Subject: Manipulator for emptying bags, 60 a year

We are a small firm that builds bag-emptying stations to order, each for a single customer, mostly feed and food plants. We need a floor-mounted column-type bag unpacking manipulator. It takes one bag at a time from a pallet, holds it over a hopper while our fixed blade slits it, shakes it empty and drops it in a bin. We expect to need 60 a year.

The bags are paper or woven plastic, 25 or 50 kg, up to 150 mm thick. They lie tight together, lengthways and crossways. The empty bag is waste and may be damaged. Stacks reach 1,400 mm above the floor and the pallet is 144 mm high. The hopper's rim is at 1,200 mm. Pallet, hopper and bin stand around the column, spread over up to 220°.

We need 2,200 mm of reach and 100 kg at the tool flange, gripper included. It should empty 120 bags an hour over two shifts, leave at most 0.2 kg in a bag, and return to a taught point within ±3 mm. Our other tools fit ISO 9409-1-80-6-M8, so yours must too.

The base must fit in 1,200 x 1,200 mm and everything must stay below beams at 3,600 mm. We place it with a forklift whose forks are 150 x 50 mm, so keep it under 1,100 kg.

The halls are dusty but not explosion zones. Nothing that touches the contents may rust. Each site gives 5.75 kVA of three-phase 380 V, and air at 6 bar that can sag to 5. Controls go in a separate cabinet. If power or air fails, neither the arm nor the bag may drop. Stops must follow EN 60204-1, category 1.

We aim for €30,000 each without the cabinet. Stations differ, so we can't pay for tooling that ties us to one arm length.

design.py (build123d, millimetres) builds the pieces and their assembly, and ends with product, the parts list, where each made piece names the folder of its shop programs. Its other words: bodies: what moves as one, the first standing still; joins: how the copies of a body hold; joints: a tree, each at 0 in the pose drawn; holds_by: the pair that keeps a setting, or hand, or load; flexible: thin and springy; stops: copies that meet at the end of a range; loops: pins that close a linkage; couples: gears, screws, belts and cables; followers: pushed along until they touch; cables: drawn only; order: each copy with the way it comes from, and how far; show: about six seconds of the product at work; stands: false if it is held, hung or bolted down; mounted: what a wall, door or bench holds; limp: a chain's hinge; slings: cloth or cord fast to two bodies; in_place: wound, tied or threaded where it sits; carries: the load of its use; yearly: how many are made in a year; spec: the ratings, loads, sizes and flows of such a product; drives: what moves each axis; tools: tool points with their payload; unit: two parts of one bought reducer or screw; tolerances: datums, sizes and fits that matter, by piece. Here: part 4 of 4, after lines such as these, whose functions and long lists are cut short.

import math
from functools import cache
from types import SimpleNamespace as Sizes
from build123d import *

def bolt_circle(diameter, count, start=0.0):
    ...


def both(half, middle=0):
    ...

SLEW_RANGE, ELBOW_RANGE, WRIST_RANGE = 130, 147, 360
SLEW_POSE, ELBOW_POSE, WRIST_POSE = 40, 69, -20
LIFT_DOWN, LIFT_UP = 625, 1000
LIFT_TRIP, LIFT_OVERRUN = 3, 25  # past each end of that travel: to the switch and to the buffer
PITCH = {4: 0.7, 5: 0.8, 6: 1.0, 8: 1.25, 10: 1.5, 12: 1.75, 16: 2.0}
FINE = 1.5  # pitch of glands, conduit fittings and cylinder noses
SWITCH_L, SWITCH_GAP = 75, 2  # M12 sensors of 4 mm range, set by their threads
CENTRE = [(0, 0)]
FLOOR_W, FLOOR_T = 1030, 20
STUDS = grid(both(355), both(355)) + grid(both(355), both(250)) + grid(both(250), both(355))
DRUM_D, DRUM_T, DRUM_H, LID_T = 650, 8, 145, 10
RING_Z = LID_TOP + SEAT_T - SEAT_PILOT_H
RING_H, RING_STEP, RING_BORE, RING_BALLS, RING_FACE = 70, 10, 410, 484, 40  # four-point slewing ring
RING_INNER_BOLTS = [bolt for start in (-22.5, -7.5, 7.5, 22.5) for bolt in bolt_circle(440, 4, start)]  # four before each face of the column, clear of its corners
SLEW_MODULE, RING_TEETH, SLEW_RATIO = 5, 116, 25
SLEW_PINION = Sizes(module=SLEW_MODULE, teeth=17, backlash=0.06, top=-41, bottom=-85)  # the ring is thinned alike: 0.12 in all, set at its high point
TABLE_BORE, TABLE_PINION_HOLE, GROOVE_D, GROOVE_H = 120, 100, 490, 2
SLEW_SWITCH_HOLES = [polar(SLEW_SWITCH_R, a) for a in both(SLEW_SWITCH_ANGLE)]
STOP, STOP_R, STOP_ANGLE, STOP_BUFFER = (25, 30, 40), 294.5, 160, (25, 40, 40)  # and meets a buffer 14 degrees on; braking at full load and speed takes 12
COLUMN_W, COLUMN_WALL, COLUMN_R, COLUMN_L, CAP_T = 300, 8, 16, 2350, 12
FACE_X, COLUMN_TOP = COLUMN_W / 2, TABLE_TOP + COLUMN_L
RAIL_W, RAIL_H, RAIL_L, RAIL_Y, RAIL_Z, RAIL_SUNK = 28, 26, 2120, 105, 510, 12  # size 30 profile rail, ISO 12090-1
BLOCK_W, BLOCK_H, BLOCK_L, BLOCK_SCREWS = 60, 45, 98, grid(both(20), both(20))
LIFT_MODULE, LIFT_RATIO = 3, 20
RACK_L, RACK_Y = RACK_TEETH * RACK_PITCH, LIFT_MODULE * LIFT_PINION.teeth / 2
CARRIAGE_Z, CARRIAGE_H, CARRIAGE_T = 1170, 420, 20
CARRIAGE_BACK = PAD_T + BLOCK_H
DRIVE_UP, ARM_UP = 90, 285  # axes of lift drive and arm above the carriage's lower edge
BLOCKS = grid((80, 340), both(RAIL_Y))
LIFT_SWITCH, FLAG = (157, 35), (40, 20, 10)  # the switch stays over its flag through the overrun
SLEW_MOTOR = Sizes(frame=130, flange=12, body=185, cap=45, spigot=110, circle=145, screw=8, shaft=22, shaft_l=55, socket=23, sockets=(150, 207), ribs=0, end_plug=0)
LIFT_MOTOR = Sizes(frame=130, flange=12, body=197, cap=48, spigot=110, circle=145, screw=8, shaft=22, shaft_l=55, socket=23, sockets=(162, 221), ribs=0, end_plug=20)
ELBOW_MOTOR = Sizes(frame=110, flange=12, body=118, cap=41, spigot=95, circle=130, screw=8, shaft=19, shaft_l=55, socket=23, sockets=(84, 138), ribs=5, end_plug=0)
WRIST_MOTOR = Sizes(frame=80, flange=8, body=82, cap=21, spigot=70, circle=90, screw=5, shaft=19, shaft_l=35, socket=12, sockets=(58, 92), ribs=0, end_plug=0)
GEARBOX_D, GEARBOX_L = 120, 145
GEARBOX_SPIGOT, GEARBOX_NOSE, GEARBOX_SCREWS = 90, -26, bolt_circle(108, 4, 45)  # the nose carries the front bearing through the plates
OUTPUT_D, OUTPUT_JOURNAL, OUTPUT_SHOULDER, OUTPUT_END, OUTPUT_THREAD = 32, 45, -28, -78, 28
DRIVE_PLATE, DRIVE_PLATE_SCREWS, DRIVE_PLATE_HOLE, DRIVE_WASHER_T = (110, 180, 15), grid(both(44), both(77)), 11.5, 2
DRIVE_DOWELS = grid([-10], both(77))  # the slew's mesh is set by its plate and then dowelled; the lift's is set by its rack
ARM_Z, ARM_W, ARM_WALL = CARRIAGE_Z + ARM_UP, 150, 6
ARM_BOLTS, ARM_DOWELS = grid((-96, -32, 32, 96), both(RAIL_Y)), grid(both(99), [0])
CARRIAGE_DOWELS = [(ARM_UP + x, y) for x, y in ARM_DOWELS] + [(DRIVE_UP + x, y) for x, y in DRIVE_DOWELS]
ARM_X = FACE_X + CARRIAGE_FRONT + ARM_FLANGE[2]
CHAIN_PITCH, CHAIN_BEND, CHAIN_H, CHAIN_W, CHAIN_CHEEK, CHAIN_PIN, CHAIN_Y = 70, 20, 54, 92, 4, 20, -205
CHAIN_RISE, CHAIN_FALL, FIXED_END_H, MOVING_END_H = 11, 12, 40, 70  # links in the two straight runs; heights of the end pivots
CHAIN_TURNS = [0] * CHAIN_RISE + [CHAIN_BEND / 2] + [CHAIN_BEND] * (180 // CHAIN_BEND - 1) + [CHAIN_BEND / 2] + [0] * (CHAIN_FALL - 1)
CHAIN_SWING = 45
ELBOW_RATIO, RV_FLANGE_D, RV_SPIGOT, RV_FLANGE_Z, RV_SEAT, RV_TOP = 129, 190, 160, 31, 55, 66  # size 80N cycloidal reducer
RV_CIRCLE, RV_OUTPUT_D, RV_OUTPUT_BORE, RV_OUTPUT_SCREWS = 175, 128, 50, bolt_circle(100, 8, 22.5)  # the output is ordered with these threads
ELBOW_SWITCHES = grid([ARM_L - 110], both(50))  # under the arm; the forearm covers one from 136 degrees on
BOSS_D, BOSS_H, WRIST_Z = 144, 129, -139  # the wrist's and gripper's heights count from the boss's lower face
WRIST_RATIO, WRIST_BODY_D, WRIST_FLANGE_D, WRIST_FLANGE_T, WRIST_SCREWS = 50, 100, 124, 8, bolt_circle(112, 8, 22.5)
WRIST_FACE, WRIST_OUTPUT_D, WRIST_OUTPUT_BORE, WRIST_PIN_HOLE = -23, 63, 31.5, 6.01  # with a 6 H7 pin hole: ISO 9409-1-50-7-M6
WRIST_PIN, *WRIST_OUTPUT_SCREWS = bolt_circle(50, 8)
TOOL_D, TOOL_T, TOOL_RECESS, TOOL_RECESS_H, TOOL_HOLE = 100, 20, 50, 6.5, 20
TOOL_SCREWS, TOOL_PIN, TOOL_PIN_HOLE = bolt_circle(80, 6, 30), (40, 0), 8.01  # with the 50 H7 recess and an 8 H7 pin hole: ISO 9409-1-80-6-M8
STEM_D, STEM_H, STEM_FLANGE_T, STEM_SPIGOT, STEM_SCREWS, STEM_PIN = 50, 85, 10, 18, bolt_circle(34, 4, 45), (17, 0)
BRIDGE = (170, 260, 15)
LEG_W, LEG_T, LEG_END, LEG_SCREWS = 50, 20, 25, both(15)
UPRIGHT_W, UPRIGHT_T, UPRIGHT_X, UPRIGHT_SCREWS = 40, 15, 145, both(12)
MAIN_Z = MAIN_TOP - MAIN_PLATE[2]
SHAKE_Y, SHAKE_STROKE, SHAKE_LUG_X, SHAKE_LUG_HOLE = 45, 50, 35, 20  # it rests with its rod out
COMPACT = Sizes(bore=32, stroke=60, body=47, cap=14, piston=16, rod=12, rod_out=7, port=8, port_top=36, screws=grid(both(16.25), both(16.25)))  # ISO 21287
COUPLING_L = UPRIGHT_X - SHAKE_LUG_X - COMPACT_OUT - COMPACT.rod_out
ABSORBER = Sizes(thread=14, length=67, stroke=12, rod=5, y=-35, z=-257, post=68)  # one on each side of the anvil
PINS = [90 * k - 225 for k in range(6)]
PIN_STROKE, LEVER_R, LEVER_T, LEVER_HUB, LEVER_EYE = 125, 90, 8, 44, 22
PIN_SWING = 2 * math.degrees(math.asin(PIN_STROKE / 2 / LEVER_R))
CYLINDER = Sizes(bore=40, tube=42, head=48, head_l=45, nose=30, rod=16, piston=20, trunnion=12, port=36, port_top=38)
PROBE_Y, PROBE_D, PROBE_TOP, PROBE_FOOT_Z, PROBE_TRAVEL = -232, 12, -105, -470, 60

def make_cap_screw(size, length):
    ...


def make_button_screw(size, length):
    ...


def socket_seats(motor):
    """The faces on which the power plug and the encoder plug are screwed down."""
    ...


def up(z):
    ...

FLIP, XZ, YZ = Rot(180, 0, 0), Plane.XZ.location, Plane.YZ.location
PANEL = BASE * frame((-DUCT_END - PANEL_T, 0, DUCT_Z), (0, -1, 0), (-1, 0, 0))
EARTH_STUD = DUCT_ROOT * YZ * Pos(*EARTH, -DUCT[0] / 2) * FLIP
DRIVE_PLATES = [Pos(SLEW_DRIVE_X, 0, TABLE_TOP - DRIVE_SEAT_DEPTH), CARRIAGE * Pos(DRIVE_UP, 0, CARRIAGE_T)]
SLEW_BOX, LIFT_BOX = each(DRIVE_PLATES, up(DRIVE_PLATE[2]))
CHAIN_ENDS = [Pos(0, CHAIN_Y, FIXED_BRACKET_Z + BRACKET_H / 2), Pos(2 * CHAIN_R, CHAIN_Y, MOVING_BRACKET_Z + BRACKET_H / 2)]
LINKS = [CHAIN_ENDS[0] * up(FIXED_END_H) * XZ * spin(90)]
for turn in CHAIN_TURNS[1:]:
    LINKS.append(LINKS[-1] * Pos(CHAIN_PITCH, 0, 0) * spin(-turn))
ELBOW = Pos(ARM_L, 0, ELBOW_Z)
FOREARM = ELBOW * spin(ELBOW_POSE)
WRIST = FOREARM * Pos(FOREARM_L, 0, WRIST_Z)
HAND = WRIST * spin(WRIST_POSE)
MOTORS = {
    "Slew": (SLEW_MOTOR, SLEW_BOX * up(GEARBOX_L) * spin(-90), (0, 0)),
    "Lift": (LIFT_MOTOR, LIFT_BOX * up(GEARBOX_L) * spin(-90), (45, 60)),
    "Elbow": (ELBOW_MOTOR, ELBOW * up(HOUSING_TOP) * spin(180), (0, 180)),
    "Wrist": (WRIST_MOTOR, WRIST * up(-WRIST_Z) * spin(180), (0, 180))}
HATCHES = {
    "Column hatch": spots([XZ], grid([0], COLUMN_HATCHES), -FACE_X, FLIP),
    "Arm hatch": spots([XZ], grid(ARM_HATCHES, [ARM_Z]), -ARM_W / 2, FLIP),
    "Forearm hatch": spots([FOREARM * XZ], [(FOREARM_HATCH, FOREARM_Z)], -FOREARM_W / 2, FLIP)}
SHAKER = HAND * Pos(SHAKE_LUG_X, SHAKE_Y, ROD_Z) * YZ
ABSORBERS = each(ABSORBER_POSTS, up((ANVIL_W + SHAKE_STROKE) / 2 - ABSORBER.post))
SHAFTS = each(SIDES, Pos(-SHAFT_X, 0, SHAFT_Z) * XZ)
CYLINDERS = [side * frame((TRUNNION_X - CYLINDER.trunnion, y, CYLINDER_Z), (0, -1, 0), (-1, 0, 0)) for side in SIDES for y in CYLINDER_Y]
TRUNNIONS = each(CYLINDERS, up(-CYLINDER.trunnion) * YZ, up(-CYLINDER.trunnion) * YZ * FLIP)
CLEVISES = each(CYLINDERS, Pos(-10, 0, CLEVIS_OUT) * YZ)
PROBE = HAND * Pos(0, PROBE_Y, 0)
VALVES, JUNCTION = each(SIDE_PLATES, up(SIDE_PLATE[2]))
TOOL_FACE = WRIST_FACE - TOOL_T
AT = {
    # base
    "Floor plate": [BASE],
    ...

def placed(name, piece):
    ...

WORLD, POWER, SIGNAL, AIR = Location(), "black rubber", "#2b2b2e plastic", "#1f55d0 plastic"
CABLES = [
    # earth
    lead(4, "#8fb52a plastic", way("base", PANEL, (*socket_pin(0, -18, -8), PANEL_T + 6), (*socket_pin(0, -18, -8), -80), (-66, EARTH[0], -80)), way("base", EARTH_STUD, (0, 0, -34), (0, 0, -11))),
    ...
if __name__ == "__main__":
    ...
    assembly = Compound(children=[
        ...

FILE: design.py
        *placed("Rail screw", make_cap_screw(8, 25)),  # Rail screw
        *placed("Rack screw", make_cap_screw(8, 30)),  # Rack screw
        *placed("Bar screw", make_cap_screw(8, 80)),  # Bar screw
        *placed("Lower post screw", make_cap_screw(8, 35)),  # Lower post screw
        *placed("Upper post screw", make_cap_screw(8, 20)),  # Upper post screw
        *placed("Block screw", make_cap_screw(8, 20)),  # Block screw
        *placed("Dog screw", make_cap_screw(8, 25)),  # Dog screw
        *placed("Arm screw", make_cap_screw(12, 35)),  # Arm screw
        *placed("Bracket screw", make_cap_screw(6, 16)),  # Bracket screw
        *placed("Chain screw", make_cap_screw(5, 8)),  # Chain screw
        *placed("Reducer screw", make_cap_screw(8, 40)),  # Reducer screw
        *placed("Stop screw", make_cap_screw(8, 60)),  # Stop screw
        *placed("Hub screw", make_cap_screw(12, 65)),  # Hub screw
        *placed("Wrist screw", make_cap_screw(5, 20)),  # Wrist screw
        *placed("Flange screw", make_cap_screw(6, 16)),  # Flange screw
        *placed("Stem screw", make_cap_screw(8, 25)),  # Stem screw
        *placed("Bridge screw", make_cap_screw(8, 30)),  # Bridge screw
        *placed("Post screw", make_cap_screw(6, 25)),  # Post screw
        *placed("Bush screw", make_cap_screw(4, 16)),  # Bush screw
        *placed("Cylinder screw", make_cap_screw(6, 35)),  # Cylinder screw
        *placed("Rod screw", make_cap_screw(8, 25)),  # Rod screw
        *placed("Upright screw", make_cap_screw(6, 25)),  # Upright screw
        *placed("Hanger screw", make_cap_screw(6, 25)),  # Hanger screw
        *placed("Guide screw", make_cap_screw(4, 12)),  # Guide screw
        *placed("Skirt screw", make_button_screw(5, 12)),  # Skirt screw
        *placed("Cover screw", make_button_screw(6, 12)),  # Cover screw
        *placed("Hatch screw", make_button_screw(5, 10)),  # Hatch screw
        *placed("Lip screw", make_button_screw(5, 12)),  # Lip screw
        *placed("Hub cover screw", make_button_screw(5, 12)),  # Hub cover screw
        *placed("Probe screw", make_button_screw(6, 12)),  # Probe screw
        *placed("Side plate screw", make_button_screw(5, 16)),  # Side plate screw
        *placed("Ear screw", make_button_screw(4, 10)),  # Ear screw
        *placed("Cheek screw", make_button_screw(5, 12)),  # Cheek screw
    ])


# ================================================================ product
def every(*names):
    return [f"{name}-{k + 1}" for name in names for k in range(len(AT[name]))]


def some(name, *numbers):
    return [f"{name}-{n}" for n in numbers]


def place_of(copy):
    name, _, number = copy.rpartition("-")
    return AT[name][int(number) - 1]


def axis_of(place, sign=1):
    return [round(sign * v, 6) + 0.0 for v in place.z_axis.direction]


def put(copies, way_in=None, travel=0):
    return {"put": copies, "from": list(way_in), "travel": travel} if way_in else {"put": copies}


def along(copies, travel, sign=1):
    """Each copy goes in along its own z axis; one step for each direction."""
    ways = {}
    for copy in copies:
        ways.setdefault(tuple(axis_of(place_of(copy), sign)), []).append(copy)
    return [put(group, way_in, travel) for way_in, group in ways.items()]


def built(name, steps, way_in, travel):
    return [{"group": name, "steps": steps}, put(["@" + name], way_in, travel)]


def joined(how, copies, *others):
    return [[copy, other, how] for copy in copies for other in others]


def paired(how, copies, others):
    return [[copy, others[k * len(others) // len(copies)], how] for k, copy in enumerate(copies)]


def joint(name, kind, on, moves, place, limits=None):
    return {"name": name, "type": kind, "on": on, "moves": moves, "at": list(place.position), "axis": axis_of(place), **({"range": list(limits)} if limits else {})}


def threads(d, mouth, end, at=CENTRE, on=WORLD, male=False, pitch=None):
    return [{"male": male, "d": d, "pitch": pitch or PITCH[d], "from": list((on * Pos(x, y, mouth)).position), "to": list((on * Pos(x, y, end)).position)} for x, y in at]


def socket_threads(motor):
    return [t for seat in socket_seats(motor) for t in threads(motor.socket, 0, 0.4 * motor.socket, on=seat, male=True, pitch=1)]


def gearbox_threads(length, motor):
    return threads(8, 0, 16, GEARBOX_SCREWS) + threads(8, length, length - 20, bolt_circle(motor.circle, 4, 45))


def dowel_holes(datums, at):
    return {"general": "ISO 2768-mK", "datums": [list(p) for p in datums], "features": [{"at": list(p), "size": "H7", "position": 0.04} for p in at]}


def chain_at(lift):
    """The bend rolls on by one link for two pitches of lift."""
    rolled = lambda k, height: CHAIN_TURNS[k] - CHAIN_TURNS[(k - round(height / 2 / CHAIN_PITCH)) % len(CHAIN_TURNS)]
    return {f"chain {k + 1}": rolled(k, lift) for k in range(len(CHAIN_TURNS)) if rolled(k, ON_PALLET[1]) or rolled(k, RAISED[1])}


def glide(start, end, seconds):
    count = round(abs(end[1] - start[1]) / 2 / CHAIN_PITCH)
    poses = [[a + (b - a) * (k + 1) / count for a, b in zip(start, end)] for k in range(count)]
    return [{"move": {**dict(zip(("slew", "lift", "elbow", "wrist"), pose)), **chain_at(pose[1])}, "seconds": seconds / count, "steady": True} for pose in poses]


def motor_steps(axis, screws, plugs):
    return [put(every(f"{axis} motor", f"{axis} rotor"), axis_of(MOTORS[axis][1]), 70), *along(screws, 35), *along(plugs, 20)]


def drive_steps(axis, n):
    """Gearbox, plate and pinion go together on the bench; dowels and motor follow on the robot."""
    four, pair, out = range(4 * n - 3, 4 * n + 1), (2 * n - 1, 2 * n), axis_of(DRIVE_PLATES[n - 1])
    bench = [put(every(f"{axis} gearbox", f"{axis} sun gear", f"{axis} output shaft")), *along(some("Drive plate", n), 90, -1), *along(some("Gearbox screw", *four), 30),
             *along(every(f"{axis} pinion"), 70, -1), *along(some("End washer", n), 25), *along(some("End screw", n), 50)]
    return [*built(f"{axis.lower()} drive", bench, out, 100), *along(some("Drive plate washer", *four), 10), *along(some("Drive plate screw", *four), 40),
            *along(some("Drive dowel", *pair), 35), *motor_steps(axis, some("Motor screw", *four), some("Motor plug", *pair))]


def bracket_steps(name, n):
    return built(name.lower(), [put(some("Bracket foot", n)), put(every(name), LEFT, 20), put(some("Bracket cap", n), LEFT, 20)], LEFT, 40)


def cylinder_steps(n):
    pair = (2 * n - 1, 2 * n)
    bench = [put(some("Cylinder fork", n)), *along(some("Trunnion bush", *pair), 15), put([f"Pin cylinder-{n}", f"Pin piston rod-{n}"], BELOW, 50), *along(some("Trunnion screw", *pair), 25)]
    reeds = [put([reed], axis_of(place_of(reed) * YZ), 40) for reed in REEDS_ON.get(n, [])]
    return built(f"cylinder {n}", bench + reeds, BELOW, 40)


def pin_bar_steps(n):
    pair, row = (2 * n - 1, 2 * n), range(len(PINS) * (n - 1) + 1, len(PINS) * n + 1)
    bench = [put(some("Pin shaft", n)), *along(some("Pin lever", pair[0]), 200), *along(some("Pin lever", pair[1]), 110, -1), *along(some("Bag pin", *row), 40, -1), *along(some("Pin nut", *row), 20),
             *along(some("Bearing inner ring", *pair) + some("Bearing outer ring", *pair), 20), *along(some("Hanger", *pair), 20, -1)]
    return built(f"pin bar {n}", bench, BELOW, 160)


STEEL, SHEET, ALLOY, STAINLESS = "mild steel S235", "steel DC01", "aluminium 6061-T6", "stainless steel 304"
WHITE, GREY, ORANGE, BLACK = "#efe9e0 paint", "#44464b paint", "#f2471b paint", "#2e2a2a plastic"
ZINC, BLACKENED, ANODISED, BRIGHT = "zinc steel", "blackened steel", "aluminium", "stainless steel"
SLEWING_RING = "four-point slewing ring bearing, ball circle 484, sealed, outer gear module 5 x 116, hardened, made to order"
SLEW_SERVO = "AC servo motor, frame 130, 380 V 1.5 kW 7.2 N m 2000 rpm, absolute encoder, thermal protector, with spring-applied brake 12 N m"
LIFT_SERVO = "AC servo motor, frame 130, 380 V 2 kW 7.7 N m 2500 rpm, absolute encoder, thermal protector, with spring-applied brake 12 N m"
ELBOW_SERVO = "AC servo motor, frame 110, 380 V 0.8 kW 4 N m 2000 rpm, absolute encoder, thermal protector, with spring-applied brake 8 N m"
WRIST_SERVO = "AC servo motor, frame 80, 380 V 0.4 kW 1.27 N m 3000 rpm, absolute encoder, thermal protector"
SLEW_PLANETARY = f"planetary gearbox, frame 120, two stages, {SLEW_RATIO}:1, shaft 32 on tapered roller bearings for 9 kN radial"
LIFT_PLANETARY = f"planetary gearbox, frame 120, two stages, {LIFT_RATIO}:1, shaft 32 on tapered roller bearings for 9 kN radial"
ELBOW_CYCLOIDAL = f"cycloidal reducer, size 80N, {ELBOW_RATIO}:1, with angular contact main bearings for 2150 N m (4300 momentary), output tapped 8 x M12 on 100"
WRIST_PLANETARY = f"planetary reducer, frame 90, {WRIST_RATIO}:1, with flange output on tapered roller bearings"
RAIL_GUIDE = "profile rail guide size 30 (HGH30CA), 2120 long"
ENERGY_CHAIN = "energy chain 46 x 75, pitch 70, R200, with end brackets and tie bars"
PIN_ACTUATOR = "pneumatic cylinder, bore 40, stroke 125, 6 bar, with magnetic piston, front trunnion, rod end M10 x 1.25 to order and 10 mm rod clevis"
SHAKE_ACTUATOR = "compact pneumatic cylinder, ISO 21287, bore 32, stroke 60, 6 bar"
SHOCK_ABSORBER = "hydraulic shock absorber M14 x 1.5, stroke 12, 20 J a stroke, with return spring and fixed stop"
ABOVE, BELOW, FRONT, BACK, LEFT, RIGHT = (0, 0, 1), (0, 0, -1), (1, 0, 0), (-1, 0, 0), (0, -1, 0), (0, 1, 0)
PIN_BARS = ("left pins", "right pins")
OVER_HOPPER, ON_PALLET, RAISED = (0, 0, 0, 0), (-75, -6 * CHAIN_PITCH, -35, 70), (-45, 8 * CHAIN_PITCH, 25, -20)
FOUR, REEDS_ON = (1, 2, 3, 4), {1: some("Reed switch", 1, 2), 4: some("Reed switch", 3, 4)}

product = {
    "name": "Column-type bag unpacking robot",
    "yearly": 60,
    "pieces": {
        "Floor plate": {"folder": "floor_plate", "material": STEEL, "finish": "#6b6466 paint", "threads": threads(16, FLOOR_T, 0, STUDS)},
        "Base plate": {"folder": "base_plate", "material": STEEL, "finish": GREY},
        "Base drum": {"folder": "base_drum", "material": STEEL, "finish": GREY},
        "Base rib": {"folder": "base_rib", "material": STEEL, "finish": GREY},
        "Base lid": {"folder": "base_lid", "material": STEEL, "finish": GREY, "threads": threads(12, LID_T, 0, SLEW_SWITCH_HOLES, pitch=1)},
        "Seat ring": {"folder": "seat_ring", "material": STEEL, "finish": GREY},
        "Socket duct": {"folder": "socket_duct", "material": STEEL, "finish": GREY},
        "Socket frame": {"folder": "socket_frame", "material": STEEL, "finish": GREY},
        "Socket panel": {"folder": "socket_panel", "material": STEEL, "finish": GREY},
        "Slew stop": {"folder": "slew_stop", "material": STEEL, "finish": GREY},
        "Turntable": {"folder": "turntable", "material": STEEL, "finish": WHITE},
        "Slew dog": {"folder": "slew_dog", "material": STEEL, "finish": WHITE},
        "Column": {"folder": "column", "material": STEEL, "finish": WHITE},
        "Column cap": {"folder": "column_cap", "material": STEEL, "finish": WHITE},
        "Front gusset": {"folder": "front_gusset", "material": STEEL, "finish": WHITE},
        "Gusset": {"folder": "gusset", "material": STEEL, "finish": WHITE},
        "Datum pad": {"folder": "datum_pad", "material": STEEL, "finish": WHITE},
        "Rail pad": {"folder": "rail_pad", "material": STEEL, "finish": WHITE},
        "Rack pad": {"folder": "rack_pad", "material": STEEL, "finish": WHITE},
        "Limit flag": {"folder": "limit_flag", "material": STEEL, "finish": WHITE},
        "Fork pocket": {"folder": "fork_pocket", "material": STEEL, "finish": WHITE},
        "Skirt": {"folder": "skirt", "material": SHEET, "finish": WHITE},
        "Pinion guard": {"folder": "pinion_guard", "material": SHEET, "finish": WHITE},
        "Guard floor": {"folder": "guard_floor", "material": SHEET, "finish": WHITE},
        "Foot cover": {"folder": "foot_cover", "material": SHEET, "finish": "#2d2b31 paint"},
        "Column hatch": {"folder": "hatch", "material": SHEET, "finish": WHITE},
        "Arm hatch": {"folder": "hatch", "material": SHEET, "finish": GREY},
        "Forearm hatch": {"folder": "hatch", "material": SHEET, "finish": ORANGE},
        "Drive plate": {"folder": "drive_plate", "material": STEEL, "finish": ZINC},
        "Slew pinion": {"folder": "slew_pinion", "material": "alloy steel 42CrMo4", "finish": BLACKENED},
        "Lift pinion": {"folder": "lift_pinion", "material": "alloy steel 42CrMo4", "finish": BLACKENED},
        "End washer": {"folder": "end_washer", "material": STEEL, "finish": ZINC},
        "Buffer bar": {"folder": "buffer_bar", "material": STEEL, "finish": ZINC},
        "Buffer post": {"folder": "buffer_post", "material": "steel C45", "finish": ZINC},
        "Carriage plate": {"folder": "carriage_plate", "material": STEEL, "finish": GREY, "threads": threads(12, CARRIAGE_T, 0, [LIFT_SWITCH], pitch=1)},
        "Carriage cheek": {"folder": "carriage_cheek", "material": SHEET, "finish": GREY},
        "Lift dog": {"folder": "lift_dog", "material": "steel C45", "finish": ZINC},
        "Arm flange": {"folder": "arm_flange", "material": STEEL, "finish": GREY},
        "Arm tube": {"folder": "arm_tube", "material": STEEL, "finish": GREY, "threads": threads(12, -ARM_W / 2, ARM_WALL - ARM_W / 2, [(x - ARM_X, y) for x, y in ELBOW_SWITCHES], pitch=1)},
        "Arm rib": {"folder": "arm_rib", "material": STEEL, "finish": GREY},
        "Elbow housing": {"folder": "elbow_housing", "material": STEEL, "finish": GREY},
        "Bracket foot": {"folder": "bracket_foot", "material": STEEL, "finish": GREY},
        "Fixed bracket": {"folder": "fixed_bracket", "material": STEEL, "finish": GREY},
        "Moving bracket": {"folder": "moving_bracket", "material": STEEL, "finish": GREY},
        "Bracket cap": {"folder": "bracket_cap", "material": STEEL, "finish": GREY},
        "Elbow stop": {"folder": "elbow_stop", "material": "steel C45", "finish": ZINC},
        "Forearm hub": {"folder": "forearm_hub", "material": STEEL, "finish": ORANGE},
        "Stop pad": {"folder": "stop_pad", "material": "rubber NBR", "finish": "black rubber"},
        "Hub cover": {"folder": "hub_cover", "material": SHEET, "finish": ORANGE},
        "Forearm tube": {"folder": "forearm_tube", "material": STEEL, "finish": ORANGE},
        "Wrist boss": {"folder": "wrist_boss", "material": STEEL, "finish": ORANGE},
        "Tool flange": {"folder": "tool_flange", "material": "steel C45", "finish": ZINC},
        "Gripper stem": {"folder": "gripper_stem", "material": "steel C45", "finish": ZINC},
        "Bridge plate": {"folder": "bridge_plate", "material": ALLOY, "finish": ANODISED},
        "Bridge post": {"folder": "bridge_post", "material": ALLOY, "finish": ANODISED},
        "Shaker lug": {"folder": "shaker_lug", "material": ALLOY, "finish": ANODISED},
        "Shaker upright": {"folder": "shaker_upright", "material": ALLOY, "finish": ANODISED},
        "Shaker anvil": {"folder": "shaker_anvil", "material": "steel C45", "finish": BLACKENED},
        "Absorber post": {"folder": "absorber_post", "material": ALLOY, "finish": ANODISED, "threads": threads(ABSORBER.thread, 0, LEG_T, pitch=FINE)},
        "Rod upright": {"folder": "rod_upright", "material": ALLOY, "finish": ANODISED},
        "Main plate": {"folder": "main_plate", "material": ALLOY, "finish": ANODISED},
        "Hanger": {"folder": "hanger", "material": ALLOY, "finish": ANODISED},
        "Cylinder fork": {"folder": "cylinder_fork", "material": ALLOY, "finish": ANODISED},
        "Sensor post": {"folder": "sensor_post", "material": ALLOY, "finish": ANODISED, "threads": threads(12, UPRIGHT_T, 0, pitch=1)},
        "Side plate": {"folder": "side_plate", "material": ALLOY, "finish": ANODISED},
        "Guide rod": {"folder": "guide_rod", "material": "hardened shaft steel", "finish": "steel"},
        "Pin shaft": {"folder": "pin_shaft", "material": STAINLESS, "finish": BRIGHT},
        "Pin lever": {"folder": "pin_lever", "material": STAINLESS, "finish": BRIGHT},
        "Bag pin": {"folder": "bag_pin", "material": "stainless steel 420", "finish": BRIGHT},
        "Probe rod": {"folder": "probe_rod", "material": "hardened shaft steel", "finish": "steel"},
        "Probe foot": {"folder": "probe_foot", "material": STAINLESS, "finish": BRIGHT},
        "Probe flag": {"folder": "probe_flag", "material": STEEL, "finish": ZINC},
        "Junction box": {"folder": "junction_box", "material": "PA12", "finish": "light grey plastic"},
        "Lid gasket": {"folder": "lid_gasket", "material": "foam", "finish": "black rubber"},
        "Junction lid": {"folder": "junction_lid", "material": "PA12", "finish": "light grey plastic"},
        "Gripper board": {"folder": "gripper_board", "material": "FR4", "finish": "green plastic"},
        "Slewing ring gear": {"bought": SLEWING_RING, "finish": "steel", "grams": 36000},
        "Slewing inner ring": {"bought": SLEWING_RING, "finish": "steel", "grams": 28000, "threads": threads(12, RING_H + RING_STEP, RING_H + RING_STEP - 30, RING_INNER_BOLTS)},
        "Slew motor": {"bought": SLEW_SERVO, "finish": "#232326 paint", "grams": 8200, "threads": socket_threads(SLEW_MOTOR)},
        "Slew rotor": {"bought": SLEW_SERVO, "finish": "steel", "grams": 2600},
        "Slew gearbox": {"bought": SLEW_PLANETARY, "finish": "#56565a paint", "grams": 7400, "threads": gearbox_threads(GEARBOX_L, SLEW_MOTOR)},
        "Slew sun gear": {"bought": SLEW_PLANETARY, "finish": "steel", "grams": 450},
        "Slew output shaft": {"bought": SLEW_PLANETARY, "finish": "steel", "grams": 2800, "threads": threads(12, OUTPUT_END, OUTPUT_END + OUTPUT_THREAD)},
        "Lift motor": {"bought": LIFT_SERVO, "finish": "#232326 paint", "grams": 8800, "threads": socket_threads(LIFT_MOTOR)},
        "Lift rotor": {"bought": LIFT_SERVO, "finish": "steel", "grams": 2800},
        "Lift gearbox": {"bought": LIFT_PLANETARY, "finish": "#56565a paint", "grams": 7400, "threads": gearbox_threads(GEARBOX_L, LIFT_MOTOR)},
        "Lift sun gear": {"bought": LIFT_PLANETARY, "finish": "steel", "grams": 450},
        "Lift output shaft": {"bought": LIFT_PLANETARY, "finish": "steel", "grams": 2800, "threads": threads(12, OUTPUT_END, OUTPUT_END + OUTPUT_THREAD)},
        "Elbow motor": {"bought": ELBOW_SERVO, "finish": "#232326 paint", "grams": 4700, "threads": socket_threads(ELBOW_MOTOR)},
        "Elbow rotor": {"bought": ELBOW_SERVO, "finish": "steel", "grams": 1300},
        "Wrist motor": {"bought": WRIST_SERVO, "finish": "#232326 paint", "grams": 1400, "threads": socket_threads(WRIST_MOTOR)},
        "Wrist rotor": {"bought": WRIST_SERVO, "finish": "steel", "grams": 500},
        "Elbow reducer": {"bought": ELBOW_CYCLOIDAL, "finish": "steel", "grams": 3400},
        "Elbow input gear": {"bought": ELBOW_CYCLOIDAL, "finish": "steel", "grams": 550},
        "Elbow output flange": {"bought": ELBOW_CYCLOIDAL, "finish": "steel", "grams": 5900, "threads": threads(12, 0, 24, RV_OUTPUT_SCREWS)},
        "Wrist reducer": {"bought": WRIST_PLANETARY, "finish": "aluminium", "grams": 2300, "threads": threads(5, -WRIST_Z, -WRIST_Z - 14, bolt_circle(WRIST_MOTOR.circle, 4, 45))},
        "Wrist sun gear": {"bought": WRIST_PLANETARY, "finish": "steel", "grams": 300},
        "Wrist output flange": {"bought": WRIST_PLANETARY, "finish": "steel", "grams": 2200, "threads": threads(6, WRIST_FACE, WRIST_FACE + 12, WRIST_OUTPUT_SCREWS)},
        "Rail": {"bought": RAIL_GUIDE, "finish": "steel", "grams": 9500},
        "Rail block": {"bought": RAIL_GUIDE, "finish": "steel", "grams": 880, "threads": threads(8, BLOCK_H, BLOCK_H - 10, BLOCK_SCREWS)},
        "Rack": {"bought": "gear rack, module 3, 29 x 29 x 1998, hardened and ground", "finish": "steel", "grams": 11600},
        "Lift buffer": {"bought": "polyurethane buffer 40 x 30 with M8 stud", "finish": "black rubber", "material": "TPU", "grams": 70, "threads": threads(8, 0, -12, male=True)},
        "Slew buffer": {"bought": "polyurethane block buffer 25 x 40 x 40 with M8 threaded insert", "finish": "black rubber", "material": "TPU", "grams": 60, "threads": threads(8, 0, 12, [(0, STOP[2] / 2)], XZ)},
        "Lower bellows": {"bought": "lower way bellows, coated fabric, 40 pleats, 36 to 1750 long", "finish": "#1d1c22 plastic", "material": "fabric", "flexible": True, "grams": 1600},
        "Upper bellows": {"bought": "upper way bellows, coated fabric, 40 pleats, 36 to 1750 long", "finish": "#1d1c22 plastic", "material": "fabric", "flexible": True, "grams": 1600},
        "Chain fixed end": {"bought": ENERGY_CHAIN, "finish": BLACK, "material": "PA6-GF30", "grams": 60},
        "Chain link": {"bought": ENERGY_CHAIN, "finish": BLACK, "material": "PA6-GF30", "grams": 85},
        "Chain moving end": {"bought": ENERGY_CHAIN, "finish": BLACK, "material": "PA6-GF30", "grams": 75},
        "Elbow O-ring": {"bought": "ORING 155x3"},
        "Motor O-ring": {"bought": "ORING 95x2"},
        "Hub O-ring": {"bought": "ORING 118x3"},
        "Hub seal": {"bought": "bonded seal washer M12, steel and NBR", "finish": ZINC, "grams": 2},
        "Breather": {"bought": "breather plug M6", "finish": ZINC, "grams": 4, "threads": threads(6, 0, -6, male=True)},
        "Column grommet": {"bought": "open rubber grommet for a 50 mm hole in 8 mm plate", "finish": "black rubber", "material": "rubber EPDM", "grams": 9},
        "Arm grommet": {"bought": "open rubber grommet for a 50 mm hole in 6 mm plate", "finish": "black rubber", "material": "rubber EPDM", "grams": 9},
        "Grease nipple": {"bought": "grease nipple M6, DIN 71412", "finish": ZINC, "grams": 3, "threads": threads(6, 0, -5, male=True)},
        "Base socket": {"bought": "heavy-duty connector socket, size 10B, coded, with modular insert, 500 V 40 A", "finish": "#9a9da0 paint", "grams": 160},
        "Air bulkhead": {"bought": "push-in bulkhead fitting for 8 mm tube", "finish": "chrome", "grams": 35, "threads": threads(16, 0, -16, male=True, pitch=FINE)},
        "Motor plug": {"bought": "keyed angle plug M23, 630 V 30 A, wired in place", "finish": "#303034 paint", "grams": 110, "threads": threads(23, 0, 10, pitch=1)},
        "Wrist plug": {"bought": "keyed angle plug M12, 630 V 12 A, wired in place", "finish": "#303034 paint", "grams": 25, "threads": threads(12, 0, 5, pitch=1)},
        "Cable gland": {"bought": "GLAND M16"},
        "Power gland": {"bought": "cable gland M20 x 1.5 for cables of 7 to 13 mm", "finish": "chrome", "grams": 35, "threads": threads(20, 0, -8, male=True, pitch=FINE)},
        "Box gland": {"bought": "GLAND M16"},
        "Gland nut": {"bought": "lock nut for a cable gland, M16 x 1.5", "finish": "chrome", "grams": 3, "threads": threads(16, 0, 3, pitch=FINE)},
        "Conduit fitting": {"bought": "conduit fitting M32 for 34 mm corrugated conduit", "finish": "chrome", "grams": 90, "threads": threads(32, 0, -9, male=True, pitch=FINE)},
        "Proximity switch": {"bought": "inductive proximity sensor M12, range 4 mm, 24 V PNP", "finish": "chrome", "grams": 35, "threads": threads(12, 0, SWITCH_L, male=True, pitch=1)},
        "Reed switch": {"bought": "cylinder reed sensor 24 V with spring clip", "finish": "black plastic", "grams": 12},
        "Valve block": {"bought": "valve manifold with two 5/2 solenoid valves, 24 V 1.5 W coils, 8 bar, exhaust throttles, and a pilot-operated check valve with hand bleed on the piercing side", "finish": "#d6d2c8 paint", "grams": 620},
        "Pin cylinder": {"bought": PIN_ACTUATOR, "finish": BRIGHT, "grams": 650, "threads": [t for s in (1, -1) for t in threads(6, s * CYLINDER.head / 2, s * (CYLINDER.head / 2 - 9), [(0, -CYLINDER.trunnion)], YZ)]},
        "Pin piston rod": {"bought": PIN_ACTUATOR, "finish": "chrome", "grams": 490},
        "Shaker cylinder": {"bought": SHAKE_ACTUATOR, "finish": ANODISED, "grams": 380, "threads": threads(6, 0, -18, COMPACT.screws)},
        "Shaker piston rod": {"bought": SHAKE_ACTUATOR, "finish": "chrome", "grams": 110, "threads": threads(8, COMPACT.rod_out, COMPACT.rod_out - 12)},
        "Rod coupling": {"bought": "floating rod coupling M8, 1 mm offset and 5 degrees, with thread lock", "finish": ZINC, "grams": 170, "threads": threads(8, 0, -10, male=True) + threads(8, COUPLING_L, COUPLING_L - 13)},
        "Shock absorber": {"bought": SHOCK_ABSORBER, "finish": BLACKENED, "grams": 55, "threads": threads(ABSORBER.thread, 0, ABSORBER.length, male=True, pitch=FINE)},
        "Absorber plunger": {"bought": SHOCK_ABSORBER, "finish": "chrome", "grams": 10},
        "Probe guide": {"bought": "flanged linear ball bushing LMF12LUU", "finish": "steel", "grams": 110},
        "Probe collar": {"bought": "slit clamp collar 12 x 24 with its screw", "finish": BRIGHT, "grams": 30},
        "Rod bush": {"bought": "flanged linear ball bushing LMF16UU, sealed", "finish": "steel", "grams": 120},
        "Trunnion bush": {"bought": "wrapped bronze bush 8 x 10 x 10, ISO 3547", "finish": "bronze", "material": "phosphor bronze", "grams": 2},
        "Bearing outer ring": {"bought": "BEARING 6002"},
        "Bearing inner ring": {"bought": "BEARING 6002"},
        "Trunnion screw": {"bought": "cylinder trunnion screw, shoulder 8 x 12, M6 x 7, thread lock", "finish": BLACKENED, "grams": 11, "threads": threads(6, 0, -7, male=True)},
        "Clevis pin": {"bought": "clevis pin 10 x 24 with groove", "finish": ZINC, "grams": 18},
        "Clevis clip": {"bought": "DIN6799 8"},
        "Base stud": {"bought": "ROD M16x75"},
        "Base washer": {"bought": "ISO7089 M16"},
        "Drive plate washer": {"bought": "ISO7089 M10"},
        "Base nut": {"bought": "ISO4032 M16"},
        "Earth nut": {"bought": "ISO4032 M6"},
        "Switch nut": {"bought": "sensor lock nut M12 x 1", "finish": "chrome", "grams": 4, "threads": threads(12, 0, 4, pitch=1)},
        "Absorber nut": {"bought": "lock nut M14 x 1.5", "finish": BLACKENED, "grams": 7, "threads": threads(ABSORBER.thread, 0, 6, pitch=FINE)},
        "Pin nut": {"bought": "ISO7040 M8", "finish": BRIGHT},
        "Board screw": {"bought": "TAPPING 2.9x9.5"},
        "Lid screw": {"bought": "TAPPING 2.9x9.5"},
        "Pocket bolt": {"bought": "ISO4017 M8x20"},
        "Arm dowel": {"bought": "ISO2338 10x30"},
        "Drive dowel": {"bought": "ISO2338 10x30"},
        "Flange dowel": {"bought": "diamond locating pin 6 x 16, hardened, shank 6 m6, nose 5.97", "finish": "steel", "grams": 3},
        "Stem dowel": {"bought": "ISO2338 8x20"},
        "Post dowel": {"bought": "ISO2338 6x16"},
        "Plate dowel": {"bought": "ISO2338 6x16"},
        "Socket screw": {"bought": "ISO4762 M4x12"},
        "Earth screw": {"bought": "ISO4762 M6x16"},
        "Panel screw": {"bought": "ISO4762 M6x12"},
        "Buffer screw": {"bought": "ISO4762 M8x40 with thread lock"},
        "Ring screw": {"bought": "ISO4762 M12x70"},
        "Turntable screw": {"bought": "ISO4762 M12x35"},
        "Drive plate screw": {"bought": "ISO4762 M10x35 with thread lock"},
        "Gearbox screw": {"bought": "ISO4762 M8x20 with thread lock"},
        "End screw": {"bought": "ISO10642 M12x30 with thread lock"},
        "Motor screw": {"bought": "ISO4762 M8x25"},
        "Rail screw": {"bought": "ISO4762 M8x25"},
        "Rack screw": {"bought": "ISO4762 M8x30"},
        "Bar screw": {"bought": "ISO4762 M8x80"},
        "Lower post screw": {"bought": "ISO4762 M8x35"},
        "Upper post screw": {"bought": "ISO4762 M8x20"},
        "Block screw": {"bought": "ISO4762 M8x20"},
        "Dog screw": {"bought": "ISO4762 M8x25"},
        "Arm screw": {"bought": "ISO4762 M12x35"},
        "Bracket screw": {"bought": "ISO4762 M6x16"},
        "Chain screw": {"bought": "ISO4762 M5x8"},
        "Reducer screw": {"bought": "ISO4762 M8x40"},
        "Stop screw": {"bought": "ISO4762 M8x60"},
        "Hub screw": {"bought": "ISO4762 M12x65"},
        "Wrist screw": {"bought": "ISO4762 M5x20 with thread lock"},
        "Flange screw": {"bought": "ISO4762 M6x16 with thread lock"},
        "Stem screw": {"bought": "ISO4762 M8x25 with thread lock"},
        "Bridge screw": {"bought": "ISO4762 M8x30 with thread lock"},
        "Post screw": {"bought": "ISO4762 M6x25 with thread lock"},
        "Bush screw": {"bought": "ISO4762 M4x16 with thread lock"},
        "Cylinder screw": {"bought": "ISO4762 M6x35 with thread lock"},
        "Rod screw": {"bought": "ISO4762 M8x25 with thread lock"},
        "Upright screw": {"bought": "ISO4762 M6x25 with thread lock"},
        "Hanger screw": {"bought": "ISO4762 M6x25 with thread lock"},
        "Guide screw": {"bought": "ISO4762 M4x12 with thread lock"},
        "Skirt screw": {"bought": "ISO7380 M5x12"},
        "Cover screw": {"bought": "ISO7380 M6x12"},
        "Hatch screw": {"bought": "ISO7380 M5x10"},
        "Lip screw": {"bought": "ISO7380 M5x12"},
        "Hub cover screw": {"bought": "ISO7380 M5x12 with thread lock"},
        "Probe screw": {"bought": "ISO7380 M6x12 with thread lock"},
        "Side plate screw": {"bought": "ISO7380 M5x16 with thread lock"},
        "Ear screw": {"bought": "ISO7380 M4x10 with thread lock"},
        "Cheek screw": {"bought": "ISO7380 M5x12"},
    },
    "bodies": {
        "base": every("Floor plate"),
        "column": every(
            "Slewing inner ring", "Turntable", "Turntable screw", "Slew dog", "Column", "Column cap", "Front gusset", "Gusset", "Datum pad", "Rail pad", "Rack pad", "Limit flag",
            "Fork pocket", "Pocket bolt", "Skirt", "Pinion guard", "Guard floor", "Skirt screw", "Foot cover", "Cover screw", "Column hatch", "Slew gearbox", "Slew motor", "Rail", "Rail screw", "Rack",
            "Rack screw", "Buffer bar", "Bar screw", "Buffer post", "Lower post screw", "Upper post screw", "Lift buffer", "Lower bellows", "Upper bellows", "Column grommet", "Fixed bracket", "Chain fixed end")
        + ["Drive plate-1", "Bracket foot-1", "Bracket cap-1", "Power gland-1", "Cable gland-1"] + some("Motor plug", 1, 2) + some("Drive dowel", 1, 2)
        + some("Lip screw", 1, 4, 5, 8, 9, 12) + every("Hatch screw")[:8]
        + [copy for name in ("Drive plate washer", "Drive plate screw", "Gearbox screw", "Motor screw", "Bracket screw", "Chain screw") for copy in some(name, *FOUR)],
        "slew pinion": every("Slew output shaft", "Slew pinion") + ["End washer-1", "End screw-1"],
        "slew rotor": every("Slew rotor", "Slew sun gear"),
        "carriage": every(
            "Carriage plate", "Rail block", "Block screw", "Lift dog", "Dog screw", "Lift gearbox", "Lift motor", "Arm flange", "Arm dowel", "Arm screw", "Arm tube", "Arm rib",
            "Carriage cheek", "Cheek screw", "Elbow housing", "Arm hatch", "Arm grommet", "Moving bracket", "Chain moving end",
            "Elbow reducer", "Elbow O-ring", "Motor O-ring", "Reducer screw", "Elbow stop", "Stop screw", "Breather", "Grease nipple", "Elbow motor")
        + ["Drive plate-2", "Bracket foot-2", "Bracket cap-2", "Power gland-2", "Conduit fitting-1"] + some("Proximity switch", 3, 5, 6) + some("Switch nut", 3, 5, 6) + some("Drive dowel", 3, 4)
        + some("Motor plug", 3, 4, 5, 6) + some("Cable gland", 2, 3, 4, 5) + some("Lip screw", 2, 3, 6, 7, 10, 11) + some("Motor screw", 9, 10, 11, 12) + every("Hatch screw")[8:16]
        + [copy for name in ("Drive plate washer", "Drive plate screw", "Gearbox screw", "Motor screw", "Bracket screw", "Chain screw") for copy in some(name, 5, 6, 7, 8)],
        "lift pinion": every("Lift output shaft", "Lift pinion") + ["End washer-2", "End screw-2"],
        "lift rotor": every("Lift rotor", "Lift sun gear"),
        "elbow rotor": every("Elbow rotor", "Elbow input gear"),
        "forearm": every(
            "Forearm hub", "Elbow output flange", "Stop pad", "Hub O-ring", "Hub seal", "Hub screw", "Hub cover", "Hub cover screw", "Forearm tube", "Forearm hatch",
            "Wrist boss", "Wrist reducer", "Wrist screw", "Wrist motor", "Wrist plug")
        + ["Conduit fitting-2"] + some("Cable gland", 6, 7, 8, 9) + every("Hatch screw")[16:],
        "wrist rotor": every("Wrist rotor", "Wrist sun gear"),
        "hand": every(
            "Tool flange", "Wrist output flange", "Flange dowel", "Flange screw", "Gripper stem", "Stem dowel", "Stem screw", "Bridge plate", "Bridge screw", "Bridge post", "Post dowel", "Post screw",
            "Rod bush", "Bush screw", "Shaker lug", "Shaker cylinder", "Cylinder screw", "Shaker anvil",
            "Side plate", "Side plate screw", "Ear screw", "Valve block", "Junction box", "Gripper board", "Board screw", "Lid gasket", "Junction lid", "Lid screw", "Box gland", "Gland nut"),
        "shaker": every(
            "Main plate", "Plate dowel", "Shaker piston rod", "Rod coupling", "Shaker upright", "Guide rod", "Rod upright", "Rod screw", "Upright screw", "Hanger screw", "Hanger", "Bearing outer ring",
            "Absorber post", "Shock absorber", "Absorber nut", "Cylinder fork", "Trunnion bush", "Probe guide", "Guide screw", "Sensor post") + ["Proximity switch-4", "Switch nut-4"],
        **{f"plunger {n}": [f"Absorber plunger-{n}"] for n in (1, 2)},
        **{f"link {k + 1}": [link] for k, link in enumerate(every("Chain link"))},
        "probe": every("Probe rod", "Probe foot", "Probe screw", "Probe collar", "Probe flag"),
        **{bar: [copy for name in ("Pin shaft", "Pin lever", "Bag pin", "Pin nut", "Bearing inner ring") for copy in every(name)[k * len(AT[name]) // 2:(k + 1) * len(AT[name]) // 2]]
           for k, bar in enumerate(PIN_BARS)},
        **{f"barrel {n}": [f"Pin cylinder-{n}", *some("Trunnion screw", 2 * n - 1, 2 * n), *REEDS_ON.get(n, [])] for n in FOUR},
        **{f"piston {n}": [f"Pin piston rod-{n}", f"Clevis pin-{n}", f"Clevis clip-{n}"] for n in FOUR},
    },
    "joins": [
        # MAG fillet welds on the frame, TIG on the guard and the pin shafts
        *joined("weld", every("Base drum", "Base rib"), "Base plate-1", "Base lid-1"),
        *joined("weld", every("Base rib", "Socket duct"), "Base drum-1"),
        *joined("weld", every("Socket frame"), "Socket duct-1"),
        *joined("weld", every("Seat ring", "Slew stop"), "Base lid-1"),
        *joined("weld", every("Column", "Slew dog", "Gusset", "Front gusset"), "Turntable-1"),
        *joined("weld", every("Gusset", "Front gusset", "Column cap", "Datum pad", "Rail pad", "Rack pad", "Limit flag"), "Column-1"),
        *joined("weld", every("Guard floor"), "Pinion guard-1"),
        *joined("weld", every("Arm flange", "Arm rib", "Elbow housing"), "Arm tube-1"),
        *joined("weld", every("Arm rib"), "Arm flange-1"),
        *paired("weld", every("Bracket foot"), every("Fixed bracket", "Moving bracket")),
        *paired("weld", every("Bracket cap"), every("Fixed bracket", "Moving bracket")),
        *joined("weld", every("Forearm hub", "Wrist boss"), "Forearm tube-1"),
        *paired("weld", every("Pin lever"), every("Pin shaft")),
        *joined("clamp", every("Probe collar"), "Probe rod-1"),
        *paired("snap", every("Reed switch"), some("Pin cylinder", 1, 4)),
        *joined("glue", every("Lid gasket"), "Junction box-1"),  # self-adhesive
        *joined("glue", every("Stop pad"), "Forearm hub-1"),
        *joined("press", every("Arm dowel"), "Carriage plate-1"),
        *paired("press", every("Drive dowel"), every("Turntable", "Carriage plate")),
        *joined("press", every("Flange dowel"), "Tool flange-1"),  # on the bench, with its lands square to the radius; its nose slips into the reducer's H7 hole
        *paired("press", every("Stem dowel"), every("Gripper stem", "Bridge plate")),
        *joined("press", every("Post dowel"), "Bridge plate-1"),
        *joined("press", every("Plate dowel"), "Main plate-1"),
        *paired("press", every("Trunnion bush"), every("Cylinder fork")),
        *paired("press", every("Bearing outer ring"), every("Hanger")),
        *paired("press", every("Bearing inner ring"), every("Pin shaft")),
    ],

    "joints": [
        joint("slew", "hinge", "base", "column", up(RING_Z + (RING_H + RING_STEP) / 2), both(SLEW_RANGE, -SLEW_POSE)),
        joint("lift", "slide", "column", "carriage", Pos(FACE_X + CARRIAGE_BACK, 0, CARRIAGE_Z + CARRIAGE_H / 2), (-LIFT_DOWN, LIFT_UP)),
        joint("elbow", "hinge", "carriage", "forearm", ELBOW, both(ELBOW_RANGE, -ELBOW_POSE)),
        joint("wrist", "hinge", "forearm", "hand", WRIST, both(WRIST_RANGE, -WRIST_POSE)),
        joint("slew pinion", "hinge", "column", "slew pinion", SLEW_BOX),
        joint("lift pinion", "hinge", "carriage", "lift pinion", LIFT_BOX),
        *[joint(f"{axis.lower()} rotor", "hinge", on, f"{axis.lower()} rotor", MOTORS[axis][1]) for axis, on in zip(MOTORS, ("column", "carriage", "carriage", "forearm"))],
        joint("shake", "slide", "hand", "shaker", SHAKER, (-SHAKE_STROKE, 0)),
        joint("absorber 1", "slide", "shaker", "plunger 1", ABSORBERS[0], (-ABSORBER.stroke, 0)),
        joint("absorber 2", "slide", "shaker", "plunger 2", ABSORBERS[1], (0, ABSORBER.stroke)),
        {**joint("probe", "slide", "shaker", "probe", PROBE * up(MAIN_Z), (0, PROBE_TRAVEL)), "holds_by": "load"},  # the bag lifts it
        *[joint(bar, "hinge", "shaker", bar, shaft, (0, PIN_SWING)) for bar, shaft in zip(PIN_BARS, SHAFTS)],
        *[joint(f"trunnion {n}", "hinge", "shaker", f"barrel {n}", TRUNNIONS[2 * n - 2], (-10, 10)) for n in FOUR],
        *[joint(f"stroke {n}", "slide", f"barrel {n}", f"piston {n}", CYLINDERS[n - 1], (0, PIN_STROKE)) for n in FOUR],
        *[{**joint(f"chain {k + 1}", "hinge", f"link {k}" if k else "column", f"link {k + 1}", link, both(CHAIN_SWING, turn)), "limp": True}
          for k, (link, turn) in enumerate(zip(LINKS, CHAIN_TURNS))],
    ],
    "loops": [{"between": [f"piston {n}", PIN_BARS[n > 2]], "at": list((CLEVISES[n - 1] * up(10)).position), "axis": axis_of(CLEVISES[n - 1])} for n in FOUR]
    + [{"between": [f"link {len(LINKS)}", "carriage"], "at": list((CHAIN_ENDS[1] * up(MOVING_END_H)).position), "axis": axis_of(XZ)}],
    "stops": [
        {"joint": "lift", "at": -LIFT_DOWN - LIFT_OVERRUN, "between": ["Lift dog-1", "Lift buffer-1"]},
        {"joint": "lift", "at": LIFT_UP + LIFT_OVERRUN, "between": ["Lift dog-2", "Lift buffer-2"]},
        {"joint": "shake", "at": 0, "between": ["Shock absorber-1", "Shaker anvil-1"]},
        {"joint": "shake", "at": -SHAKE_STROKE, "between": ["Shock absorber-2", "Shaker anvil-1"]},
        *[{"joint": f"absorber {n}", "at": end, "between": [f"Absorber plunger-{n}", f"Shock absorber-{n}"]} for n, s in ((1, -1), (2, 1)) for end in (0, s * ABSORBER.stroke)],
        {"joint": "probe", "at": 0, "between": ["Probe collar-1", "Probe guide-1"]},
        {"joint": "probe", "at": PROBE_TRAVEL, "between": ["Probe collar-2", "Probe guide-1"]},
    ],
    "followers": [{"joint": f"absorber {n}", "between": [f"Absorber plunger-{n}", "Shaker anvil-1"], "toward": -1} for n in (1, 2)],
    "couples": [
        {"follows": "slew pinion", "drive": "slew", "ratio": RING_TEETH / SLEW_PINION.teeth, "between": ["Slew pinion-1", "Slewing ring gear-1"]},
        {"follows": "slew rotor", "drive": "slew pinion", "ratio": SLEW_RATIO, "between": ["Slew sun gear-1", "Slew output shaft-1"], "unit": True},
        {"follows": "lift pinion", "drive": "lift", "ratio": -math.degrees(1 / RACK_Y), "between": ["Lift pinion-1", "Rack-1"]},
        {"follows": "lift rotor", "drive": "lift pinion", "ratio": LIFT_RATIO, "between": ["Lift sun gear-1", "Lift output shaft-1"], "unit": True},
        {"follows": "elbow rotor", "drive": "elbow", "ratio": ELBOW_RATIO, "between": ["Elbow input gear-1", "Elbow output flange-1"], "unit": True},
        {"follows": "wrist rotor", "drive": "wrist", "ratio": WRIST_RATIO, "between": ["Wrist sun gear-1", "Wrist output flange-1"], "unit": True},
    ],
    "drives": [
        {"joint": "slew", "by": ["Slew motor-1", "Slew rotor-1"], "rated": 1000, "peak": 2200, "speed": 60, "brake": True},
        {"joint": "lift", "by": ["Lift motor-1", "Lift rotor-1"], "rated": 3700, "peak": 7000, "speed": 490, "brake": True},
        {"joint": "elbow", "by": ["Elbow motor-1", "Elbow rotor-1"], "rated": 380, "peak": 1000, "speed": 90, "brake": True},
        {"joint": "wrist", "by": ["Wrist motor-1", "Wrist rotor-1"], "rated": 58, "peak": 160, "speed": 180},
        {"joint": "shake", "by": ["Shaker cylinder-1", "Shaker piston rod-1"], "rated": 410, "peak": 480, "speed": 300},
        # two cylinders turn each shaft: the figures are the pair's at 6 bar, and one of them is named
        {"joint": "left pins", "by": ["Pin cylinder-1", "Pin piston rod-1"], "rated": 88, "peak": 97, "speed": 180},
        {"joint": "right pins", "by": ["Pin cylinder-3", "Pin piston rod-3"], "rated": 88, "peak": 97, "speed": 180},
    ],
    "tools": [{"on": "Tool flange-1", "at": list((HAND * up(TOOL_FACE)).position), "payload_kg": 100}],
    # the bellows carry nothing: they are pleated covers with stiff end frames, screwed to both bodies, that fold as the carriage runs
    "slings": [[copy, "column", "carriage"] for copy in every("Lower bellows", "Upper bellows")],
    "cables": CABLES,
    # rings, rails, arm and hub take screws of class 10.9, torqued; the pins' nuts take 5 N m
    # cables and tubes are drawn in without their plugs, by hand at the socket panel, the hatches and the hub's cover; they have no steps here
    "order": [
        put(every("Floor plate")),
        *along(every("Base stud"), 20),
        *built("base", [
            put(every("Base plate")), put(every("Base drum"), ABOVE, 20), *along(every("Socket duct"), 50), *along(every("Socket frame"), 20), put(every("Base rib"), ABOVE, 160),
            put(every("Base lid"), ABOVE, 20), put(every("Slew stop"), ABOVE, 20), put(every("Seat ring"), ABOVE, 60)], ABOVE, 80),
        *along(every("Base washer"), 50), *along(every("Base nut"), 50),
        *along(every("Earth screw"), 25), {"put": every("Earth nut"), "path": [axis_of(EARTH_STUD, -20), axis_of(PANEL, 60)]},
        *along(every("Slew buffer"), 45), *along(every("Buffer screw"), 45), *along(some("Proximity switch", 1, 2), 115, -1), *along(some("Switch nut", 1, 2), 35),
        put(every("Slewing ring gear", "Slewing inner ring"), ABOVE, 40), *along(every("Ring screw"), 100),
        {"group": "column", "steps": [
            put(every("Column")), put(every("Rack pad", "Limit flag"), FRONT, 20), put(every("Datum pad", "Rail pad"), FRONT, 20), put(every("Turntable"), BELOW, 20),
            put(every("Gusset", "Front gusset"), ABOVE, COLUMN_L + 10), put(every("Column cap"), ABOVE, 20), put(every("Slew dog"), BELOW, 20)]},
        {"put": ["@column"], "path": [[0, 0, GROOVE_H + 1], [20, 0, 0], [0, 0, 120]]},  # set down off centre, so that the dog passes the teeth, and slid into its pilot
        *[{"put": [screw], "path": [[0, 0, 60], [x / 2, y / 2, 0]]} for screw, (x, y) in zip(every("Turntable screw"), RING_INNER_BOLTS)],
        *drive_steps("Slew", 1),
        *built("guard", [put(every("Pinion guard")), put(every("Guard floor"), BELOW, 10)], BACK, 150),
        put(["Skirt-1"], RIGHT, 320), put(["Skirt-2"], LEFT, 320), *along(every("Skirt screw"), 15),
        *along(every("Rail"), 30), *along(every("Rail screw"), 45), *along(every("Rack"), 40), *along(every("Rack screw"), 45),
        *[{"put": some("Rail block", *pair), "path": [[0, 0, RAIL_Z - CARRIAGE_Z - x - BLOCK_L / 2 - 5], [80, 0, 0]]} for pair, (x, _) in (((3, 4), BLOCKS[2]), ((1, 2), BLOCKS[0]))],
        *built("lower stop", [put(every("Buffer bar")), *along(["Buffer post-1"], 10), *along(every("Lower post screw"), 45)], FRONT, 60), *along(every("Bar screw"), 100),
        put(["Buffer post-2"], FRONT, 90), *along(every("Upper post screw"), 30), *along(every("Lift buffer"), 20),
        *built("carriage", [put(every("Carriage plate")), *along(every("Lift dog"), 10, -1), *along(every("Dog screw"), 40)], FRONT, 60), *along(every("Block screw"), 35),
        *along(every("Carriage cheek"), 10), *along(every("Cheek screw"), 15),
        *along(["Proximity switch-3"], 70), *along(["Switch nut-3"], 20), *along(every("Arm dowel"), 20),
        put(every("Lower bellows", "Upper bellows"), FRONT, 100), *along(every("Lip screw"), 15),
        *drive_steps("Lift", 2),
        *built("first arm", [put(every("Arm flange")), put(every("Arm tube"), FRONT, 20), put(every("Arm rib"), BELOW, 50), put(every("Elbow housing"), FRONT, 60),
                             *along(["Power gland-2", *some("Cable gland", 2, 3)], 50), *along(some("Proximity switch", 5, 6), 60, -1), *along(some("Switch nut", 5, 6), 30)], FRONT, 400),
        *along(every("Arm screw"), 45),
        *built("elbow reducer", [put(every("Elbow reducer", "Elbow input gear", "Elbow output flange")), put(every("Elbow O-ring"), ABOVE, 130)], BELOW, 190),
        *along(every("Reducer screw"), 75), *along(every("Elbow stop"), 35, -1), *along(every("Stop screw"), 75), *along(every("Breather", "Grease nipple", "Motor O-ring"), 10),
        *motor_steps("Elbow", some("Motor screw", 9, 10, 11, 12), some("Motor plug", 5, 6)),
        *built("forearm", [
            put(every("Forearm tube")), put(every("Forearm hub"), axis_of(FOREARM * YZ, -1), 40), put(every("Wrist boss"), axis_of(FOREARM * YZ), 40),
            put(every("Stop pad", "Hub O-ring"), ABOVE, 30)], BELOW, 40),
        *along(every("Hub seal"), 100), *along(every("Hub screw"), 160),
        put(every("Wrist reducer", "Wrist sun gear", "Wrist output flange"), BELOW, 150), *along(every("Wrist screw")[:8], 25),
        *motor_steps("Wrist", every("Wrist screw")[8:], every("Wrist plug")),
        *built("tool flange", [put(every("Tool flange")), put(every("Flange dowel"), ABOVE, 20)], BELOW, 20), *along(every("Flange screw"), 35),
        *built("stem", [put(every("Gripper stem")), *along(["Stem dowel-1"], 20)], BELOW, 20), *along(every("Stem screw"), 30),
        *built("gripper", [
            put(every("Main plate")), *along(every("Plate dowel"), 15),
            put(every("Absorber post"), ABOVE, 20), *along(some("Upright screw", *FOUR), 30),
            *[put([f"Shock absorber-{n}", f"Absorber plunger-{n}"], axis_of(ABSORBERS[n - 1]), 120) for n in (1, 2)], *along(every("Absorber nut"), 80),
            *[step for n in FOUR for step in cylinder_steps(n)],
            *pin_bar_steps(1), *pin_bar_steps(2), *along(every("Hanger screw"), 30),
            *along(every("Clevis pin"), 30, -1),
            put(every("Clevis clip"), BELOW, 20),
            *along(every("Probe guide"), 60), *along(every("Guide screw"), 15),
            put(every("Sensor post"), ABOVE, 20), *along(["Proximity switch-4"], 55), *along(["Switch nut-4"], 40),
            *built("bridge", [
                put(every("Bridge plate")), *along(["Stem dowel-2", *every("Post dowel")], 15), put(every("Bridge post", "Shaker lug", "Shaker anvil"), BELOW, 15), *along(every("Post screw"), 30),
                *along(every("Rod bush"), 40), *along(every("Bush screw"), 20),
                put(every("Shaker cylinder", "Shaker piston rod"), axis_of(SHAKER, -1), 200), *along(every("Cylinder screw"), 70), *along(every("Rod coupling"), 15), *along(every("Shaker upright"), 35),
                *along(every("Guide rod"), 250), *along(every("Rod upright"), 15, -1), *along(every("Rod screw"), 30),
                *along(every("Side plate"), 100), *along(every("Side plate screw"), 15), *along(every("Valve block", "Junction box"), 100), *along(every("Ear screw"), 60),
                *along(every("Gripper board"), 35), *along(every("Board screw"), 35), *along(every("Box gland"), 15),
                *[{"put": [nut], "path": [axis_of(place_of(nut), 7), axis_of(JUNCTION, 30)]} for nut in every("Gland nut")],
                *along(every("Lid gasket"), 10), *along(every("Junction lid"), 10), *along(every("Lid screw"), 15)], ABOVE, 40),
            *along(every("Upright screw")[4:], 250),
            *built("probe", [put(every("Probe rod")), *along(["Probe collar-2"], 80, -1), *along(every("Probe foot"), 10), *along(every("Probe screw"), 15)], BELOW, 460),
            *along(["Probe collar-1"], 190), *along(every("Probe flag"), 180), *along(["Probe collar-3"], 170)], BELOW, 60),
        *along(every("Bridge screw"), 200),
        *along(every("Column grommet", "Arm grommet"), 15), *bracket_steps("Fixed bracket", 1), *bracket_steps("Moving bracket", 2), *along(every("Bracket screw"), 20),
        # the chain comes with its links snapped together, and is laid on its brackets as one length
        *[{"put": [link], "in_place": "opened"} for link in every("Chain fixed end", "Chain link", "Chain moving end")], *along(every("Chain screw"), 15),
        *along(["Power gland-1", *some("Cable gland", 1, 4, 5, 6, 7, 8, 9), *every("Conduit fitting")], 15),
        *built("socket panel", [put(every("Socket panel")), *along(every("Base socket", "Air bulkhead"), 25), *along(every("Socket screw"), 40)], axis_of(PANEL), 80), *along(every("Panel screw"), 20),
        *along(every(*HATCHES, "Hub cover"), 10), *along(every("Hatch screw", "Hub cover screw"), 15),
        put(every("Foot cover"), FRONT, 120), *along(every("Cover screw"), 15),
        put(some("Fork pocket", 1, 2), RIGHT, 20), put(some("Fork pocket", 3, 4), LEFT, 20),
        *[{"put": every("Pocket bolt")[4 * k:4 * k + 4], "path": [[0, 25 * y, 0], [120 * x, 0, 0]]} for k, (x, y) in enumerate(((-1, 1), (1, 1), (1, -1), (-1, -1)))],
    ],
    "show": [
        *glide(OVER_HOPPER, ON_PALLET, 1.4),
        {"move": {"left pins": PIN_SWING, "right pins": PIN_SWING, "probe": 20}, "seconds": 0.5},
        *glide(ON_PALLET, RAISED, 2),
        *glide(RAISED, OVER_HOPPER, 1.3),
        *[{"move": {"shake": to}, "seconds": 0.25} for to in (-SHAKE_STROKE, 0) * 2],
        {"move": {"left pins": 0, "right pins": 0, "probe": 0}, "seconds": 0.5},
    ],
    "carries": [{"on": every("Pin shaft"), "newtons": 981}],
    "tolerances": {
        "Carriage plate": dowel_holes([(ARM_UP, 0, CARRIAGE_T), (ARM_UP + ARM_DOWELS[0][0], 0, 1)], [(x, y, 1) for x, y in CARRIAGE_DOWELS]),
        "Arm flange": dowel_holes([(0, 0, 0), (*ARM_DOWELS[0], 1)], [(x, y, 1) for x, y in ARM_DOWELS]),
        "Drive plate": dowel_holes([(0, DRIVE_PLATE[1] / 2 - 3, 0), (GEARBOX_SPIGOT / 2, 0, 1)], [(x, y, 1) for x, y in DRIVE_DOWELS]),
        "Tool flange": dowel_holes([(0, TOOL_D / 2 - 3, 0), (WRIST_OUTPUT_BORE / 2, 0, 1)], [(*WRIST_PIN, -1), (*TOOL_PIN, -1)]),
        "Gripper stem": dowel_holes([(0, TOOL_D / 2 - 3, 0), (TOOL_RECESS / 2, 0, 1)], [(*TOOL_PIN, -1), (*STEM_PIN, 1 - STEM_H)]),
        "Bridge plate": dowel_holes([(0, STEM_D / 2, BRIDGE[2]), (STEM_SPIGOT / 2, 0, 1)], [(*STEM_PIN, 1)]),
    },
    "stands": False,
    "mounted": ["Floor plate-1"],  # on eight floor anchors, which the site supplies
    # the supply is 5.75 kVA of three-phase current, fused in the cabinet, and air at 6 bar through the tubes among the cables; given as watts
    "spec": {"grams": 966000, "volts": 380, "watts": 5750},
}
